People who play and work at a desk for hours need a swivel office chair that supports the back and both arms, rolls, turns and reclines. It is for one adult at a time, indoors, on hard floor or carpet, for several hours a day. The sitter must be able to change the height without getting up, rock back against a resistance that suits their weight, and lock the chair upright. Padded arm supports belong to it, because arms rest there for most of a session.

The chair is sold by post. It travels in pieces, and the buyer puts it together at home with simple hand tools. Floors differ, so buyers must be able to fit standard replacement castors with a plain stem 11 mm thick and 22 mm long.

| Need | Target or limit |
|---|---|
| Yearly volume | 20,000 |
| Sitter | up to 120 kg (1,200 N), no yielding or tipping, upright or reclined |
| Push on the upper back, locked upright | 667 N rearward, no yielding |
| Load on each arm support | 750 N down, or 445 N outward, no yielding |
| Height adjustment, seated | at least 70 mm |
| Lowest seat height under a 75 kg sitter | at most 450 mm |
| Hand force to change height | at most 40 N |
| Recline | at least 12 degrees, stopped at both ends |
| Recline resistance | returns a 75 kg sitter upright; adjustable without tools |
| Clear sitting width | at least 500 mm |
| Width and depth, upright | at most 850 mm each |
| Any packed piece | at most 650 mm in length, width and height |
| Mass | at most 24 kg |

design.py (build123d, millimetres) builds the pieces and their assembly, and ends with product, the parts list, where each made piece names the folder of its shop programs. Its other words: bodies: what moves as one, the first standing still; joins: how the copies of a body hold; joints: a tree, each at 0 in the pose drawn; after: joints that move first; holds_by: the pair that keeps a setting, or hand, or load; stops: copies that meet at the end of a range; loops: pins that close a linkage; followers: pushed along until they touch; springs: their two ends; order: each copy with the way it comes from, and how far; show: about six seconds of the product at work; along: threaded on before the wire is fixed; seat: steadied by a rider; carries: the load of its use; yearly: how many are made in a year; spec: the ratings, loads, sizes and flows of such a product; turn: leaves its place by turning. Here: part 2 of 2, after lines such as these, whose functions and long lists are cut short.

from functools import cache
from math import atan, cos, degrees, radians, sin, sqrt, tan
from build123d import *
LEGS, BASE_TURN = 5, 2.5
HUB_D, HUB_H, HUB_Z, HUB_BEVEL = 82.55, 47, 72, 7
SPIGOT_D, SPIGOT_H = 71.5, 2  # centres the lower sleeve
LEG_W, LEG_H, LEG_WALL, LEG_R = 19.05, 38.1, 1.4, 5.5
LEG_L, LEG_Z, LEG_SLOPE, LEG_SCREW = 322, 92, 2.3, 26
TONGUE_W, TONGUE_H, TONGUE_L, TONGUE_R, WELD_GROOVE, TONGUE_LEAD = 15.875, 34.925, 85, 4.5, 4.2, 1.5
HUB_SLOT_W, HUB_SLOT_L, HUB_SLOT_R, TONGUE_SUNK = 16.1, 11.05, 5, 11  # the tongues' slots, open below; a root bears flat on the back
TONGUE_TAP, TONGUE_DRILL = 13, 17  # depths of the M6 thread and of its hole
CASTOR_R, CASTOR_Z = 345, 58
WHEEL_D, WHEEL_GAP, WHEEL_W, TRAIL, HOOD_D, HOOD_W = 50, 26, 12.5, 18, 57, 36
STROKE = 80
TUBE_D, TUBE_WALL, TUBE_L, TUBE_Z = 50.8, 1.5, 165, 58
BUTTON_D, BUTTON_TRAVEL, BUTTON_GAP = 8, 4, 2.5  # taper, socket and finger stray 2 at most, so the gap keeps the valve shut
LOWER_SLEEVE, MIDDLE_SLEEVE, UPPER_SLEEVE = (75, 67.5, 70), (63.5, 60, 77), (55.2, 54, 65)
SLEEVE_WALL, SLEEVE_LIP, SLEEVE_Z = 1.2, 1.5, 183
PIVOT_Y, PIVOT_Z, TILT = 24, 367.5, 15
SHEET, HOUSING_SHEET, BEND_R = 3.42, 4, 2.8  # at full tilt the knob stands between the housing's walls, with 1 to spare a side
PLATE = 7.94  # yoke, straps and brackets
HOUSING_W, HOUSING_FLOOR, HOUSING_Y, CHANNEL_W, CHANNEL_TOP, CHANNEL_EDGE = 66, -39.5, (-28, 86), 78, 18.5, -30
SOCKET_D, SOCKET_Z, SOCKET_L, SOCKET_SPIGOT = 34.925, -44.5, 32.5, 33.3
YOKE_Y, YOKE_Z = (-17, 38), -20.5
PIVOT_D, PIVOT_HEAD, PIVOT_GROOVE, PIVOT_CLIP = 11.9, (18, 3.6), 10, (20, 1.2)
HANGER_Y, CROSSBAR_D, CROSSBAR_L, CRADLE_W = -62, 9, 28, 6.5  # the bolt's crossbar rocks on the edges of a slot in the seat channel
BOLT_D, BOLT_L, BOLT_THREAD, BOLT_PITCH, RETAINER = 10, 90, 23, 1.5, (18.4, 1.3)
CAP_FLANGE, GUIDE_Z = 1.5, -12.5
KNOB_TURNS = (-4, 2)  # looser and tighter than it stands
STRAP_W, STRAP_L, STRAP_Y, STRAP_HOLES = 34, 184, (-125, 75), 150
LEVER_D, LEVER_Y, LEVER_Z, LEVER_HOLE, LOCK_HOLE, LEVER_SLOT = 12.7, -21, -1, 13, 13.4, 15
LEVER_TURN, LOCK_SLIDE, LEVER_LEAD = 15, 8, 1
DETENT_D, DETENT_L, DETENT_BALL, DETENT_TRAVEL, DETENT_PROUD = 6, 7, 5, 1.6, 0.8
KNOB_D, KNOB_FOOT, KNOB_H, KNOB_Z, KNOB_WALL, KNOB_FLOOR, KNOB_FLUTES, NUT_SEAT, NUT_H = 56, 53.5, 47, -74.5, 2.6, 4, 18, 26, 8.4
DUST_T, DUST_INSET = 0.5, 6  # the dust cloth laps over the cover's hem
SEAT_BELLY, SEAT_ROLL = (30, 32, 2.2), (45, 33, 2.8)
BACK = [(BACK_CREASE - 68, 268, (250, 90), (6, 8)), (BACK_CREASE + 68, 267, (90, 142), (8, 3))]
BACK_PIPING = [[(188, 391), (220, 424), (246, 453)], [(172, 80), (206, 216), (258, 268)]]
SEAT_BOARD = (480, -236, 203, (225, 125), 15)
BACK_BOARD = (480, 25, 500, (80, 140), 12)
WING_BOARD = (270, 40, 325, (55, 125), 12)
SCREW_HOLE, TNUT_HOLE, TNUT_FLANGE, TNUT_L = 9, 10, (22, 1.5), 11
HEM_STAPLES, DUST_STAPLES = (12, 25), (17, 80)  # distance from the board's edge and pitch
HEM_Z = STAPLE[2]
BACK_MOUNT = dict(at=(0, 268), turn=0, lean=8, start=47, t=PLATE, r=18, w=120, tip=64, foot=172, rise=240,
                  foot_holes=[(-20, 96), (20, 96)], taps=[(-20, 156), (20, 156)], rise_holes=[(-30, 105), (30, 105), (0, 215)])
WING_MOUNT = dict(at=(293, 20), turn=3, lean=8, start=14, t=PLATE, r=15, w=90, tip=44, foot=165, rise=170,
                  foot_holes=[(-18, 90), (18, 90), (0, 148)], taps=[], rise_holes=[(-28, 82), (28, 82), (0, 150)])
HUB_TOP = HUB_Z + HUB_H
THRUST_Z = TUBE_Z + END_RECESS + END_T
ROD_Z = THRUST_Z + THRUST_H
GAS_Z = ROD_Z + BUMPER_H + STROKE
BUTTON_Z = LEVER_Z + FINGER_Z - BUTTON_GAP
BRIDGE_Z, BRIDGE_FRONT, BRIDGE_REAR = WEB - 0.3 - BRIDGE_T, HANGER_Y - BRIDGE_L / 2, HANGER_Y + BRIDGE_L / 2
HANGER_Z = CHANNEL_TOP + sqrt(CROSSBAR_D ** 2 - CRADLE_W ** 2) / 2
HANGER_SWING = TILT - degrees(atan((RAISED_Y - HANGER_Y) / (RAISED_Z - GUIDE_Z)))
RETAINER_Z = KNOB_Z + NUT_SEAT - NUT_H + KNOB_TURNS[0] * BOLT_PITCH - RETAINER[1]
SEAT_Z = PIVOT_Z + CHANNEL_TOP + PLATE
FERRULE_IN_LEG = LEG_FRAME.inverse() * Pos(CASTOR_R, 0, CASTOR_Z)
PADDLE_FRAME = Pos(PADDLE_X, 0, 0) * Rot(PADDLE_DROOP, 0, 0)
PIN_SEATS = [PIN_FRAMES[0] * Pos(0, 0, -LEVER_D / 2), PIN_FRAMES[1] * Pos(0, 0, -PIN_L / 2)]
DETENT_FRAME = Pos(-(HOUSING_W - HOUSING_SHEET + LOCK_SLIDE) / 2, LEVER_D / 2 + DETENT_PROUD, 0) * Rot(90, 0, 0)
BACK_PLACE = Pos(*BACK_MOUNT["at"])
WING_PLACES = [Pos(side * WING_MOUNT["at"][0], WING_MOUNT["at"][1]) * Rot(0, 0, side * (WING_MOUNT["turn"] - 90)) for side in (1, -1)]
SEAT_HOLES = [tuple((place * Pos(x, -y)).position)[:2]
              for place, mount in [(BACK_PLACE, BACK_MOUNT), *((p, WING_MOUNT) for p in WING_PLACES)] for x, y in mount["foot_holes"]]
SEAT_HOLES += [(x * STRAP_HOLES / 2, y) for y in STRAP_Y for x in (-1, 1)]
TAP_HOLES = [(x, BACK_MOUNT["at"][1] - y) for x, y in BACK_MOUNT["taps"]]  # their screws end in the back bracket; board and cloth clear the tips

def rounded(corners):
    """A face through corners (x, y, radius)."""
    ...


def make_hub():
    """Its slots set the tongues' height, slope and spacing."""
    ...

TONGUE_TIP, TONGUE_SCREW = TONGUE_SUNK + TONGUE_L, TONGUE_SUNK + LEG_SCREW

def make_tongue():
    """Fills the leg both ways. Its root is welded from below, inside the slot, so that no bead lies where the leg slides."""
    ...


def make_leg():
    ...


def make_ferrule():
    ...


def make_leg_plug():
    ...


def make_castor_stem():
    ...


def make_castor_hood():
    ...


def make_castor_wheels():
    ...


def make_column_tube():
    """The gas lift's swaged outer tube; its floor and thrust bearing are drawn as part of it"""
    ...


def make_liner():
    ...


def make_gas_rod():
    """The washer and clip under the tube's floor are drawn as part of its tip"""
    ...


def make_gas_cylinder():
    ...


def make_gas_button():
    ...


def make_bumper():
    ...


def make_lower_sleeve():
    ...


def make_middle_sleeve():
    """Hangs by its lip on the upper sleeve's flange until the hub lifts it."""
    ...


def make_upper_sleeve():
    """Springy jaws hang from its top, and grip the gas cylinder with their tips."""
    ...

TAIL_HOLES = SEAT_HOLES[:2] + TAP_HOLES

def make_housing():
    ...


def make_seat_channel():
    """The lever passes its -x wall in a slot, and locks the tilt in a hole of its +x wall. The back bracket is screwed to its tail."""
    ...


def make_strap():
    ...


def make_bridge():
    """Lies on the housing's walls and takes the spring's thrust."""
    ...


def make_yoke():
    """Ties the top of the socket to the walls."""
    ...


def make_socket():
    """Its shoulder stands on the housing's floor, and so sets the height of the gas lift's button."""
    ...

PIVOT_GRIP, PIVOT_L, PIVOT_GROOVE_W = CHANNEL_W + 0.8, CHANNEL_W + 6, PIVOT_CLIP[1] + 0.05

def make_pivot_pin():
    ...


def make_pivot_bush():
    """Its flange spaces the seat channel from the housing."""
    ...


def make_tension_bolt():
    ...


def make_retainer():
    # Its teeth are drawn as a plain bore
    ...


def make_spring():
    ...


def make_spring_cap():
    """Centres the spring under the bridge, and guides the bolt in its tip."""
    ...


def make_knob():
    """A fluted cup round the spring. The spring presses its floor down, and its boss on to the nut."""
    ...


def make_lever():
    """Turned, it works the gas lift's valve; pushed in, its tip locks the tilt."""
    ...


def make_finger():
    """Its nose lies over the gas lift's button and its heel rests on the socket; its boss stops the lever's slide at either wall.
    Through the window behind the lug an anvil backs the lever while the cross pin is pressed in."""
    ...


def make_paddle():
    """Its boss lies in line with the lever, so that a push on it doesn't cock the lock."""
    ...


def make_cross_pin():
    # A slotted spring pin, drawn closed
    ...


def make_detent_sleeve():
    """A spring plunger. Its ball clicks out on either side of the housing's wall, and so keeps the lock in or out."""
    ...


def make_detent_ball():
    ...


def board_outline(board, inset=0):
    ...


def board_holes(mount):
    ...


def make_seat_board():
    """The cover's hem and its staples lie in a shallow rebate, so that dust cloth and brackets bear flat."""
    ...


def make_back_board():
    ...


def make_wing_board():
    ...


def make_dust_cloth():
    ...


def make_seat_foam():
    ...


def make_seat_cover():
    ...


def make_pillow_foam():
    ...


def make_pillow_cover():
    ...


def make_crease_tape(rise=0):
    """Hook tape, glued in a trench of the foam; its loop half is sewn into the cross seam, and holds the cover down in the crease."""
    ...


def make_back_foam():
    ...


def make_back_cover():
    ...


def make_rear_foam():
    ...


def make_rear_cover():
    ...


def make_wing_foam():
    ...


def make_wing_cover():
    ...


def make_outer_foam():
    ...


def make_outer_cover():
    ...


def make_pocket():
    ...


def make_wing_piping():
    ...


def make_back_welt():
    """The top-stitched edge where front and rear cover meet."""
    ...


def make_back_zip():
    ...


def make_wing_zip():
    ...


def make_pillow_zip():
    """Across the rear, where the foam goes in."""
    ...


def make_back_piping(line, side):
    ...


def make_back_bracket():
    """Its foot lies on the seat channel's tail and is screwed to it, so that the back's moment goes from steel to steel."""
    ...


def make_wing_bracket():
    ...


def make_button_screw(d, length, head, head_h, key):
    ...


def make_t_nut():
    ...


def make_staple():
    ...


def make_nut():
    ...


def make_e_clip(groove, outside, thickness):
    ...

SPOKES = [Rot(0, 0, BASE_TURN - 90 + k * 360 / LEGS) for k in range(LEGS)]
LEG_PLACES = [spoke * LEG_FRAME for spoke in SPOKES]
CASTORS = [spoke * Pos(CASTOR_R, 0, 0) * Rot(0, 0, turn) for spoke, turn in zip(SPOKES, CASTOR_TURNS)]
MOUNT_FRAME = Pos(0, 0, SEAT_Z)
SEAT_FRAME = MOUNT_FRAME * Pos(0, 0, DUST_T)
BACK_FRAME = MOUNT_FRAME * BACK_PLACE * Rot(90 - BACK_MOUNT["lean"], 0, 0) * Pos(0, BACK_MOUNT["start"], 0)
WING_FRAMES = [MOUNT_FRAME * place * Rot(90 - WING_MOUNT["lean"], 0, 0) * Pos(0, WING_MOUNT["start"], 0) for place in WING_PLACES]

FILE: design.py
# Each fixing of a pad: the board's face at the hole, and the board's thickness
FIXINGS = [(BACK_FRAME * Pos(x, y), BACK_BOARD[-1]) for x, y in board_holes(BACK_MOUNT)]
FIXINGS += [(wing * Pos(x, y), WING_BOARD[-1]) for wing in WING_FRAMES for x, y in board_holes(WING_MOUNT)]
T_NUTS = [SEAT_FRAME * Pos(x, y, SEAT_BOARD[-1]) for x, y in SEAT_HOLES] + [hole * Pos(0, 0, board) for hole, board in FIXINGS]

SCREWS = [hole * Pos(0, 0, -PLATE) * Rot(0, 180, 0) for hole, _ in FIXINGS]
LONG_SCREWS = [MOUNT_FRAME * Pos(*hole, -PLATE - SHEET * (hole in TAIL_HOLES)) * Rot(0, 180, 0) for hole in SEAT_HOLES + TAP_HOLES]


def staple_row(inset, pitch, height):
    """Staples round the seat board, their crowns along its edge."""
    line = rounded(board_outline(SEAT_BOARD, inset)).wire()
    count = round(line.length / pitch)
    return [SEAT_FRAME * Pos(0, 0, height) * Plane(line @ (k / count), line % (k / count), (0, 0, 1)).location for k in range(count)]


# The first row holds the cover's hem; the second goes through the dust cloth too, clear of the brackets
HEM_ROW = staple_row(*HEM_STAPLES, HEM_Z)
DUST_ROW = [place for place in staple_row(*DUST_STAPLES, -DUST_T) if all((place.position - Vector(*hole, SEAT_Z)).length > 55 for hole in SEAT_HOLES)]
STAPLES = HEM_ROW + DUST_ROW

if __name__ == "__main__":
    control, flip = Pos(0, 0, PIVOT_Z), Rot(0, 180, 0)
    lever, knob = control * Pos(0, LEVER_Y, LEVER_Z), control * Pos(0, HANGER_Y, KNOB_Z)
    pivot = control * Pos(CHANNEL_W / 2, PIVOT_Y, 0) * Rot(0, 90, 0)
    bushes = [control * Pos(side * HOUSING_W / 2, PIVOT_Y, 0) * Rot(0, side * 90, 0) for side in (1, -1)]
    legs, castors, seat, back, wings = LEG_PLACES, CASTORS, SEAT_FRAME, BACK_FRAME, WING_FRAMES
    cushion = seat * Pos(0, 0, HEM_Z)
    pillow = cushion * Pos(0, 0, SEAT_BELLY[1] + SEAT_ROLL[1])

    def copies(piece, places):
        return [place * piece for place in places]

    assembly = Compound(children=[
        SPOKES[0] * Pos(0, 0, HUB_Z) * make_hub(),  # Hub-1
        *copies(make_tongue(), [leg * Pos(-TONGUE_SUNK, 0, 0) for leg in legs]),  # Tongue
        *copies(make_leg(), legs),  # Leg
        *copies(make_button_screw(6, 12, 10.5, 3.3, 4), [leg * Pos(LEG_SCREW, 0, -LEG_H / 2) * flip for leg in legs]),  # Leg screw
        *copies(make_leg_plug(), [leg * Pos(LEG_L, 0, 0) * Rot(0, 90, 0) for leg in legs]),  # Leg plug
        *copies(make_ferrule(), [leg * FERRULE_IN_LEG for leg in legs]),  # Ferrule
        *copies(make_castor_stem(), [castor * Pos(0, 0, CASTOR_Z) for castor in castors]),  # Castor stem
        *copies(make_castor_hood(), castors),  # Castor hood
        *copies(make_castor_wheels(), [castor * Pos(TRAIL, 0, WHEEL_D / 2) for castor in castors]),  # Castor wheels
        Pos(0, 0, TUBE_Z) * make_column_tube(),  # Column tube-1
        Pos(0, 0, TUBE_Z + TUBE_L) * make_liner(),  # Liner-1
        Pos(0, 0, ROD_Z) * make_bumper(),  # Bumper-1
        Pos(0, 0, ROD_Z) * make_gas_rod(),  # Gas rod-1
        Pos(0, 0, GAS_Z) * make_gas_cylinder(),  # Gas cylinder-1
        control * Pos(0, 0, BUTTON_Z) * make_gas_button(),  # Gas button-1
        Pos(0, 0, HUB_TOP) * make_lower_sleeve(),  # Lower sleeve-1
        Pos(0, 0, SLEEVE_Z) * make_middle_sleeve(),  # Middle sleeve-1
        Pos(0, 0, SLEEVE_Z + MIDDLE_SLEEVE[2] - 2 * SLEEVE_LIP) * make_upper_sleeve(),  # Upper sleeve-1
        control * make_housing(),  # Housing-1
        control * Pos(0, 0, SOCKET_Z) * make_socket(),  # Socket-1
        control * Pos(0, 0, YOKE_Z) * make_yoke(),  # Yoke-1
        control * Pos(0, HANGER_Y, BRIDGE_Z) * make_bridge(),  # Bridge-1
        lever * make_lever(),  # Lever-1
        lever * Pos(-LOCK_SLIDE / 2, 0, 0) * make_finger(),  # Finger-1
        lever * PADDLE_FRAME * make_paddle(),  # Paddle-1
        *copies(make_cross_pin(), [lever * seat for seat in PIN_SEATS]),  # Cross pin
        lever * DETENT_FRAME * make_detent_sleeve(),  # Detent sleeve-1
        lever * DETENT_FRAME * make_detent_ball(),  # Detent ball-1
        control * make_seat_channel(),  # Seat channel-1
        *copies(make_strap(), [control * Pos(0, y, CHANNEL_TOP) for y in STRAP_Y]),  # Strap
        *copies(make_pivot_bush(), bushes),  # Pivot bush
        pivot * make_pivot_pin(),  # Pivot pin-1
        pivot * Pos(0, 0, 0.03 - PIVOT_GRIP - PIVOT_GROOVE_W) * make_e_clip(PIVOT_GROOVE, *PIVOT_CLIP),  # Pivot clip-1
        control * Pos(0, HANGER_Y, HANGER_Z) * make_tension_bolt(),  # Tension bolt-1
        control * Pos(0, HANGER_Y, BRIDGE_Z) * make_spring_cap(),  # Spring cap-1
        knob * Pos(0, 0, KNOB_FLOOR) * make_spring(),  # Tilt spring-1
        knob * make_knob(),  # Knob-1
        knob * Pos(0, 0, NUT_SEAT - NUT_H) * make_nut(),  # Knob nut-1
        control * Pos(0, HANGER_Y, RETAINER_Z) * make_retainer(),  # Knob retainer-1
        seat * make_seat_board(),  # Seat board-1
        cushion * make_seat_foam(),  # Seat foam-1
        cushion * make_seat_cover(),  # Seat cover-1
        MOUNT_FRAME * make_dust_cloth(),  # Dust cloth-1
        *copies(make_staple(), STAPLES),  # Staple
        pillow * make_pillow_foam(),  # Pillow foam-1
        pillow * make_pillow_cover(),  # Pillow cover-1
        pillow * make_pillow_zip(),  # Pillow zip-1
        MOUNT_FRAME * BACK_PLACE * make_back_bracket(),  # Back bracket-1
        back * make_back_board(),  # Back board-1
        back * make_back_foam(),  # Back foam-1
        back * make_back_cover(),  # Back cover-1
        back * flip * make_rear_foam(),  # Rear foam-1
        back * flip * make_rear_cover(),  # Rear cover-1
        back * make_crease_tape(),  # Crease tape-1
        back * make_back_welt(),  # Back welt-1
        back * make_back_zip(),  # Back zip-1
        back * make_back_piping(BACK_PIPING[0], -1),  # Upper left piping-1
        back * make_back_piping(BACK_PIPING[0], 1),  # Upper right piping-1
        back * make_back_piping(BACK_PIPING[1], -1),  # Lower left piping-1

        back * make_back_piping(BACK_PIPING[1], 1),  # Lower right piping-1
        *copies(make_wing_bracket(), [MOUNT_FRAME * place for place in WING_PLACES]),  # Wing bracket
        *copies(make_wing_board(), wings),  # Wing board
        *copies(make_wing_foam(), wings),  # Wing foam
        *copies(make_wing_cover(), wings),  # Wing cover
        *copies(make_outer_foam(), [wing * flip for wing in wings]),  # Outer foam
        *copies(make_outer_cover(), [wing * flip for wing in wings]),  # Outer cover
        *copies(make_pocket(), [wing * flip for wing in wings]),  # Pocket
        *copies(make_wing_piping(), wings),  # Wing piping
        *copies(make_wing_zip(), wings),  # Wing zip
        *copies(make_t_nut(), T_NUTS),  # T-nut
        *copies(make_button_screw(8, 20, 14, 4.4, 5), SCREWS),  # Screw
        *copies(make_button_screw(8, 25, 14, 4.4, 5), LONG_SCREWS),  # Long screw
    ])


def made(name, material, finish, **more):
    return {name: {"folder": name.lower().replace(" ", "_"), "material": material, "finish": finish, **more}}


def bought(names, what, material, finish, **more):
    return {name: {"bought": what, "material": material, "finish": finish, **more} for name in names}


def named(piece, count, first=1):
    return [f"{piece}-{k}" for k in range(first, first + count)]


def put(copies, way=(0, 0, 1), travel=0):
    return {"put": copies if isinstance(copies, list) else [copies], **({"from": list(way), "travel": travel} if travel else {})}


def thread(male, d, pitch, z0, z1):
    return [{"male": male, "d": d, "pitch": pitch, "from": [0, 0, z0], "to": [0, 0, z1]}]

def pad_steps(k, frame, front, rear, first_fixing, inlays, front_trims, rear_trims):
    """Board, T-nuts, bracket and foams. The covers are trimmed and sewn into a sleeve while they are empty; it is pulled on from the top, and zipped."""
    face, top = Plane(frame).z_dir, Plane(frame).y_dir
    return [put(f"{front} board-{k}"), put(named("T-nut", 3, len(SEAT_HOLES) + first_fixing), face, 20), put(f"{front} bracket-{k}", -face, 20),
            put(named("Screw", 3, first_fixing), -face, 30), put(f"{front} foam-{k}", face, 30), put(f"{rear} foam-{k}", -face, 30),
            *[put(inlay, face, 30) for inlay in inlays],
            {"group": f"{front} sleeve {k}", "steps": [
                put(f"{front} cover-{k}"), *[put(trim, face, 60) for trim in front_trims],
                put(f"{rear} cover-{k}", -face, 50), *[put(trim, -face, 40) for trim in rear_trims]]},
            put(f"@{front} sleeve {k}", top, 560)]


BLACK, SKIN, BLUE = "black paint", "#2b2b2d leather", "#2f7fe8 plastic"
UPWARD, DOWNWARD, FRONT, REAR, LEFT, RIGHT = (0, 0, 1), (0, 0, -1), (0, -1, 0), (0, 1, 0), (-1, 0, 0), (1, 0, 0)
FIVE = range(1, LEGS + 1)
PIPINGS = ["Upper left piping", "Upper right piping", "Lower left piping", "Lower right piping"]
BACK_TRIMS = [f"{trim}-1" for trim in (*PIPINGS, "Back welt", "Back zip")]
PADS = [("Back", "Rear", 1), ("Wing", "Outer", 1), ("Wing", "Outer", 2)]
SPRING_TOP = [0, HANGER_Y, PIVOT_Z + BRIDGE_Z - CAP_FLANGE]
GAS_LIFT = "chair gas lift 50/28, stroke 80, 350 N, class 3"

product = {
    "name": "Swivel gaming chair",
    "yearly": 20000,
    "pieces": {
        **made("Hub", "mild steel S235", BLACK),
        **made("Tongue", "structural steel S355", BLACK, threads=[{"male": False, "d": 6, "pitch": 1, "from": [TONGUE_SCREW, 0, -TONGUE_H / 2], "to": [TONGUE_SCREW, 0, TONGUE_TAP - TONGUE_H / 2]}]),
        **made("Leg", "structural steel S355", BLACK),
        **made("Ferrule", "mild steel S235", BLACK),
        **made("Leg plug", "TPE", "black plastic"),
        **made("Lower sleeve", "PP", "black plastic"),
        **made("Middle sleeve", "PP", "black plastic"),
        **made("Upper sleeve", "PP", "black plastic", flexible=True),
        **made("Housing", "structural steel S355", BLACK),
        **made("Socket", "structural steel S355", BLACK),
        **made("Yoke", "structural steel S355", BLACK),
        **made("Bridge", "structural steel S355", BLACK),
        **made("Lever", "structural steel S355", "blackened steel"),
        **made("Finger", "PA6-GF30", "black plastic"),
        **made("Paddle", "PA6-GF30", "black plastic"),
        **made("Seat channel", "structural steel S355", BLACK),
        **made("Strap", "structural steel S355", BLACK),
        **made("Pivot pin", "bolt steel 23MnB4", "zinc steel"),
        **made("Spring cap", "acetal (POM)", "black plastic"),
        **made("Tilt spring", "spring steel", "blackened steel"),
        **made("Knob", "PA6-GF30", "black plastic"),
        **made("Back bracket", "structural steel S355", BLACK),
        **made("Wing bracket", "structural steel S355", BLACK),
        **made("Seat board", "plywood", "birch"),
        **made("Back board", "plywood", "birch"),
        **made("Wing board", "plywood", "birch"),
        **made("Dust cloth", "fabric", "black fabric"),
        **made("Pocket", "leather", SKIN),  # of the covers' cloth
        **{name: piece for pad in ("Seat", "Pillow", "Back", "Rear", "Wing", "Outer") for name, piece in
           (made(f"{pad} foam", "foam", "grey foam") | made(f"{pad} cover", "leather", SKIN)).items()},
        # Piping is a cord wrapped in coated cloth, whose flange lies in the seam; only the cord is drawn
        **bought(["Wing piping"], "welt cord 7 mm", "foam", BLUE),
        **bought(PIPINGS, "welt cord 3.5 mm", "foam", BLUE),
        **bought(["Back welt"], "welt cord 4 mm", "foam", SKIN),
        # Of a zip only the closed chain is drawn, without its tapes and slit
        **{f"{pad} zip": {"bought": f"coil zip no. 5, {length} long", "material": "fabric", "finish": "black fabric"}
           for pad, length in (("Pillow", 540), ("Back", 570), ("Wing", 300))},
        **bought(["Crease tape"], "hook-and-loop tape 16 mm", "fabric", "black fabric"),
        **bought(["Castor stem"], "twin-wheel castor 50 mm, stem 11 x 22, 75 kg", "steel", "zinc steel"),
        **bought(["Castor hood", "Castor wheels"], "twin-wheel castor 50 mm, stem 11 x 22, 75 kg", "PA6", "black plastic"),
        **bought(["Column tube", "Gas rod", "Gas cylinder", "Gas button"], GAS_LIFT, "steel", "blackened steel"),
        **bought(["Liner"], GAS_LIFT, "acetal (POM)", "black plastic"),
        **bought(["Bumper"], GAS_LIFT, "rubber NBR", "black rubber"),
        **bought(["Pivot bush"], "flanged bush 12 x 16 x 8, oiled sintered iron", "sintered steel", "steel"),
        **bought(["Detent sleeve", "Detent ball"], "press-fit spring plunger 6 x 7, ball 5, 6 to 12 N", "steel", "steel"),
        **bought(["Tension bolt"], f"T-bolt M10x90 with round crossbar, thread {BOLT_THREAD} long, 8.8", "steel", "zinc steel", threads=thread(True, BOLT_D, BOLT_PITCH, -BOLT_L, BOLT_THREAD - BOLT_L)),
        **bought(["Knob retainer"], "push-on retaining washer 10", "spring steel", "blackened steel"),
        **bought(["T-nut"], "four-prong T-nut M8x11", "steel", "zinc steel", threads=thread(False, 8, 1.25, -TNUT_L, TNUT_FLANGE[1])),
        **bought(["Cross pin"], "spring pin ISO 8752 4x20", "steel", "blackened steel"),
        **bought(["Staple"], "upholstery staple 80/10", "steel", "zinc steel"),
        # All button screws come with a patch of dry thread lock
        "Screw": {"bought": "ISO7380 M8x20", "finish": "blackened steel"},
        "Long screw": {"bought": "ISO7380 M8x25", "finish": "blackened steel"},
        "Leg screw": {"bought": "ISO7380 M6x12", "finish": "blackened steel"},
        "Knob nut": {"bought": "ISO4032 M10"},
        "Pivot clip": {"bought": "DIN6799 10"},
    },
    "bodies": {
        "base": ["Hub-1"],
        "rod": ["Gas rod-1", "Bumper-1"],
        "control": ["Gas cylinder-1", "Upper sleeve-1", "Housing-1", "Socket-1", "Yoke-1", "Bridge-1", "Spring cap-1", *named("Pivot bush", 2)],
        "sleeve": ["Middle sleeve-1"],
        "button": ["Gas button-1"],
        "lever": ["Lever-1", "Finger-1", "Paddle-1", *named("Cross pin", 2), "Detent sleeve-1"],
        "ball": ["Detent ball-1"],
        "seat": ["Seat channel-1", "Pivot pin-1", "Pivot clip-1", "Dust cloth-1", *named("Staple", len(STAPLES)), *named("T-nut", len(T_NUTS)),
                 *named("Screw", len(SCREWS)), *named("Long screw", len(LONG_SCREWS)),
                 "Seat board-1", "Back board-1", "Back bracket-1", "Pillow zip-1", "Crease tape-1", *BACK_TRIMS,
                 *[f"{pad} {layer}-1" for pad in ("Seat", "Pillow", "Back", "Rear") for layer in ("foam", "cover")],
                 *[copy for piece in ("Strap", "Wing bracket", "Wing board", "Wing foam", "Wing cover", "Outer foam", "Outer cover", "Pocket", "Wing piping", "Wing zip")
                   for copy in named(piece, 2)]],
        "bolt": ["Tension bolt-1", "Knob retainer-1"],
        "knob": ["Knob-1", "Knob nut-1"],
        **{f"castor {k}": [f"Castor hood-{k}"] for k in FIVE},
        **{f"wheels {k}": [f"Castor wheels-{k}"] for k in FIVE},
    },
    "joins": [
        # Welds are MIG: groove welds at the tongues and fillets elsewhere; their beads aren't drawn
        *[join for k in FIVE for join in ([f"Tongue-{k}", "Hub-1", "weld"], [f"Ferrule-{k}", f"Leg-{k}", "weld"],
                                          [f"Leg plug-{k}", f"Leg-{k}", "press"], [f"Castor stem-{k}", f"Ferrule-{k}", "press"])],
        ["Column tube-1", "Hub-1", "press"], ["Lower sleeve-1", "Hub-1", "rests"],
        ["Upper sleeve-1", "Gas cylinder-1", "clamp"], ["Gas cylinder-1", "Socket-1", "press"],
        ["Socket-1", "Housing-1", "weld"], ["Yoke-1", "Housing-1", "weld"], ["Yoke-1", "Socket-1", "weld"], ["Bridge-1", "Housing-1", "weld"],
        ["Detent sleeve-1", "Lever-1", "press"], ["Knob nut-1", "Knob-1", "press"], ["Knob retainer-1", "Tension bolt-1", "press"],
        *[join for k in (1, 2) for join in ([f"Strap-{k}", "Seat channel-1", "weld"], [f"Pivot bush-{k}", "Housing-1", "press"], [f"Cross pin-{k}", "Lever-1", "press"],
                                            [f"Pocket-{k}", f"Outer cover-{k}", "sew"], [f"Wing piping-{k}", f"Wing cover-{k}", "sew"])],
        *[[nut, board, "press"] for nut, board in zip(named("T-nut", len(T_NUTS)),
                                                      ["Seat board-1"] * len(SEAT_HOLES) + [f"{pad} board-{k}" for pad, _, k in PADS for _ in range(3)])],
        ["Seat foam-1", "Seat board-1", "glue"], ["Pillow cover-1", "Seat cover-1", "sew"], ["Pillow zip-1", "Pillow cover-1", "sew"],
        ["Crease tape-1", "Back foam-1", "glue"], ["Back welt-1", "Back cover-1", "sew"],
        *[join for front, rear, k in PADS for join in ([f"{front} foam-{k}", f"{front} board-{k}", "glue"], [f"{rear} foam-{k}", f"{front} board-{k}", "glue"],
                                                       [f"{front} cover-{k}", f"{rear} cover-{k}", "sew"],
                                                       [f"{front} zip-{k}", f"{front} cover-{k}", "sew"], [f"{front} zip-{k}", f"{rear} cover-{k}", "sew"])],
        *[[f"{piping}-1", "Back cover-1", "sew"] for piping in PIPINGS],
    ],
    "joints": [
        {"name": "swivel", "type": "hinge", "on": "base", "moves": "rod", "at": [0, 0, THRUST_Z], "axis": UPWARD},
        # The cylinder turns in the liner as well as sliding in it; the turn is given to the rod
        {"name": "height", "type": "slide", "on": "rod", "moves": "control", "at": [0, 0, GAS_Z], "axis": UPWARD, "range": [-STROKE, 0],
         "after": {"lever.turn": -LEVER_TURN}, "holds_by": ["Gas cylinder-1", "Gas rod-1"]},
        {"name": "sleeve", "type": "slide", "on": "control", "moves": "sleeve", "at": [0, 0, SLEEVE_Z], "axis": UPWARD,
         "range": [0, STROKE + HUB_TOP + SPIGOT_H - SLEEVE_Z]},
        {"name": "lever", "type": "turn-slide", "on": "control", "moves": "lever", "at": [0, LEVER_Y, PIVOT_Z + LEVER_Z], "axis": RIGHT,
         "range": {"slide": [0, LOCK_SLIDE], "turn": [-LEVER_TURN, 0]}, "holds_by": ["Detent ball-1", "Housing-1"]},
        {"name": "detent", "type": "slide", "on": "lever", "moves": "ball", "at": (Pos(0, LEVER_Y, PIVOT_Z + LEVER_Z) * DETENT_FRAME).position, "axis": FRONT,
         "range": [0, DETENT_TRAVEL]},
        {"name": "valve", "type": "slide", "on": "control", "moves": "button", "at": [0, 0, PIVOT_Z + BUTTON_Z], "axis": UPWARD, "range": [-BUTTON_TRAVEL, 0]},
        # With the lever slid in, its tip locks this joint at 0
        {"name": "tilt", "type": "hinge", "on": "control", "moves": "seat", "at": [0, PIVOT_Y, PIVOT_Z], "axis": LEFT, "range": [0, TILT]},
        {"name": "hanger", "type": "hinge", "on": "seat", "moves": "bolt", "at": [0, HANGER_Y, PIVOT_Z + HANGER_Z], "axis": RIGHT, "range": [0, HANGER_SWING]},
        # The nut meets the retainer at the loose end, and the thread's end just past the tight one
        {"name": "tension", "type": "screw", "on": "bolt", "moves": "knob", "at": SPRING_TOP, "axis": UPWARD, "pitch": BOLT_PITCH, "range": [360 * turns for turns in KNOB_TURNS],
         "holds_by": ["Tilt spring-1", "Knob-1"]},
        *[joint for k, castor in zip(FIVE, CASTORS) for joint in (
            {"name": f"castor {k}", "type": "hinge", "on": "base", "moves": f"castor {k}", "at": (castor * Pos(0, 0, CASTOR_Z)).position, "axis": UPWARD},
            {"name": f"wheels {k}", "type": "hinge", "on": f"castor {k}", "moves": f"wheels {k}", "at": (castor * Pos(TRAIL, 0, WHEEL_D / 2)).position,
             "axis": Plane(castor).y_dir})],
    ],
    "stops": [
        {"joint": "height", "at": -STROKE, "between": ["Gas cylinder-1", "Bumper-1"]},
        {"joint": "height", "at": 0, "between": ["Gas cylinder-1", "Gas rod-1"]},
        {"joint": "tilt", "at": 0, "between": ["Seat channel-1", "Housing-1"]},
        {"joint": "tilt", "at": TILT, "between": ["Seat channel-1", "Housing-1"]},
        {"joint": "lever.slide", "at": 0, "between": ["Finger-1", "Housing-1"]},
        {"joint": "lever.slide", "at": LOCK_SLIDE, "between": ["Finger-1", "Housing-1"]},
        {"joint": "lever.turn", "at": 0, "between": ["Finger-1", "Socket-1"]},
        {"joint": "lever.turn", "at": -LEVER_TURN, "between": ["Finger-1", "Gas cylinder-1"]},
        {"joint": "tension", "at": 360 * KNOB_TURNS[0], "between": ["Knob nut-1", "Knob retainer-1"]},
    ],
    "loops": [{"between": ["bolt", "control"], "type": "slot", "at": [0, HANGER_Y, PIVOT_Z + GUIDE_Z], "axis": RIGHT, "along": UPWARD}],
    "followers": [{"joint": "valve", "between": ["Gas button-1", "Finger-1"], "toward": 1},
                  {"joint": "detent", "between": ["Detent ball-1", "Housing-1"], "toward": -1},
                  {"joint": "sleeve", "between": ["Middle sleeve-1", "Hub-1"], "toward": -1}],
    "springs": [{"copy": "Tilt spring-1", "from": ["knob", [0, HANGER_Y, PIVOT_Z + KNOB_Z + KNOB_FLOOR]], "to": ["control", SPRING_TOP]}],
    "order": [
        put("Hub-1"),
        *[put(f"Tongue-{k}", DOWNWARD, 45) for k in FIVE],
        *[step for k, leg in zip(FIVE, LEG_PLACES) for step in (
            {"group": f"leg {k}", "steps": [put(f"Leg-{k}"), put(f"Ferrule-{k}", DOWNWARD, 40), put(f"Leg plug-{k}", Plane(leg).x_dir, 15)]},
            put(f"@leg {k}", Plane(leg).x_dir, TONGUE_L + 15), put(f"Leg screw-{k}", -Plane(leg).z_dir, 20),
            put([f"Castor {part}-{k}" for part in ("stem", "hood", "wheels")], DOWNWARD, 30))],
        put("Lower sleeve-1", UPWARD, 10),
        {"group": "chair", "steps": [
            {"group": "control", "steps": [
                put("Housing-1"), put("Socket-1", UPWARD, 70), put("Yoke-1", UPWARD, 40), put("Bridge-1", UPWARD, 15),
                put("Pivot bush-1", RIGHT, 12), put("Pivot bush-2", LEFT, 12), put("Finger-1", UPWARD, 50),
                {"group": "seat plate", "steps": [put("Seat channel-1"), put(named("Strap", 2), UPWARD, 10)]},
                put("@seat plate", UPWARD, 60),
                {"group": "lever", "steps": [put("Lever-1"), put(["Detent sleeve-1", "Detent ball-1"], REAR, 15), put("Paddle-1", LEFT, 50),
                                             put("Cross pin-2", Plane(PADDLE_FRAME).z_dir, 25)]},
                # The anvil for the finger's pin comes in from the rear, so the pivot pin follows it
                put("@lever", LEFT, 80), put("Cross pin-1", FRONT, 80), put("Pivot pin-1", RIGHT, 90), put("Pivot clip-1", UPWARD, 15),
                put("Tension bolt-1", UPWARD, 100), put("Spring cap-1", DOWNWARD, 90), put("Tilt spring-1", DOWNWARD, 90),
                {"group": "knob", "steps": [put("Knob-1"), put("Knob nut-1", DOWNWARD, 30)]}, put("@knob", DOWNWARD, 55), put("Knob retainer-1", DOWNWARD, 20)]},
            put("@control"),
            {"group": "cushions", "steps": [
                put("Seat board-1"), put(named("T-nut", len(SEAT_HOLES)), UPWARD, 20), put("Seat foam-1", UPWARD, 30),
                {"group": "seat covers", "steps": [put("Pillow cover-1"), put("Pillow zip-1", REAR, 20), put("Seat cover-1", DOWNWARD, 10)]},
                put("@seat covers", UPWARD, 80), put(named("Staple", len(HEM_ROW)), DOWNWARD, 15), put("Dust cloth-1", DOWNWARD, 10),
                put(named("Staple", len(DUST_ROW), len(HEM_ROW) + 1), DOWNWARD, 15), put("Pillow foam-1", REAR, 520)]},
            put("@cushions", UPWARD, 20), put(named("Long screw", 4, 9), DOWNWARD, 30),
            {"group": "back", "steps": pad_steps(1, BACK_FRAME, "Back", "Rear", 1, ["Crease tape-1"], BACK_TRIMS, [])},
            put("@back", REAR, 180), put(named("Long screw", 2, 13) + named("Long screw", 2), DOWNWARD, 50),
            *[step for k, wing, side in zip((1, 2), WING_FRAMES, (RIGHT, LEFT)) for step in (
                {"group": f"wing {k}", "steps": pad_steps(k, wing, "Wing", "Outer", 1 + 3 * k, [], [f"Wing piping-{k}", f"Wing zip-{k}"], [f"Pocket-{k}"])},
                put(f"@wing {k}", side, 180), put(named("Long screw", 3, 3 * k), DOWNWARD, 30))],
            # The column goes into the socket first and into the hub last, so that each taper is pushed into a seat that is held fast
            {"group": "column", "steps": [put(["Column tube-1", "Liner-1", "Bumper-1", "Gas rod-1", "Gas cylinder-1", "Gas button-1"]),
                                          put("Upper sleeve-1", UPWARD, 120), put("Middle sleeve-1", UPWARD, 200)]},
            put("@column", DOWNWARD, 50)]},
        put("@chair", UPWARD, 140),
    ],
    "show": [
        {"move": {"lever.turn": -LEVER_TURN}, "seconds": 0.4}, {"move": {"height": -STROKE}, "seconds": 1}, {"move": {"height": 0}, "seconds": 0.8},
        {"move": {"lever.turn": 0}, "seconds": 0.3}, {"move": {"tilt": TILT}, "seconds": 0.9}, {"move": {"tilt": 0}, "seconds": 0.7},
        {"move": {"lever.slide": LOCK_SLIDE}, "seconds": 0.3}, {"move": {"swivel": 360}, "seconds": 2.2},
    ],
    "carries": [{"on": ["Pillow cover-1"], "newtons": 1200}],
    "spec": {
        "size": [755, 768, 967],
        "work": [{"drive": "lever.turn", "by": "hand", "out": "valve", "travel": 3.5, "newtons": 100}],
        "loads": [{"on": "Back board-1", "newtons": 667, "way": [0, 1, 0], "at": (BACK_FRAME * Pos(0, BACK[1][0], BACK_BOARD[-1])).position},
                  {"on": "Wing board-1", "newtons": 750, "way": DOWNWARD, "at": (WING_FRAMES[0] * Pos(0, WING_BOARD[2], WING_BOARD[-1] / 2)).position},
                  {"on": "Wing board-2", "newtons": 445, "way": LEFT, "at": (WING_FRAMES[1] * Pos(0, WING_BOARD[2], WING_BOARD[-1] / 2)).position}],
    },
}
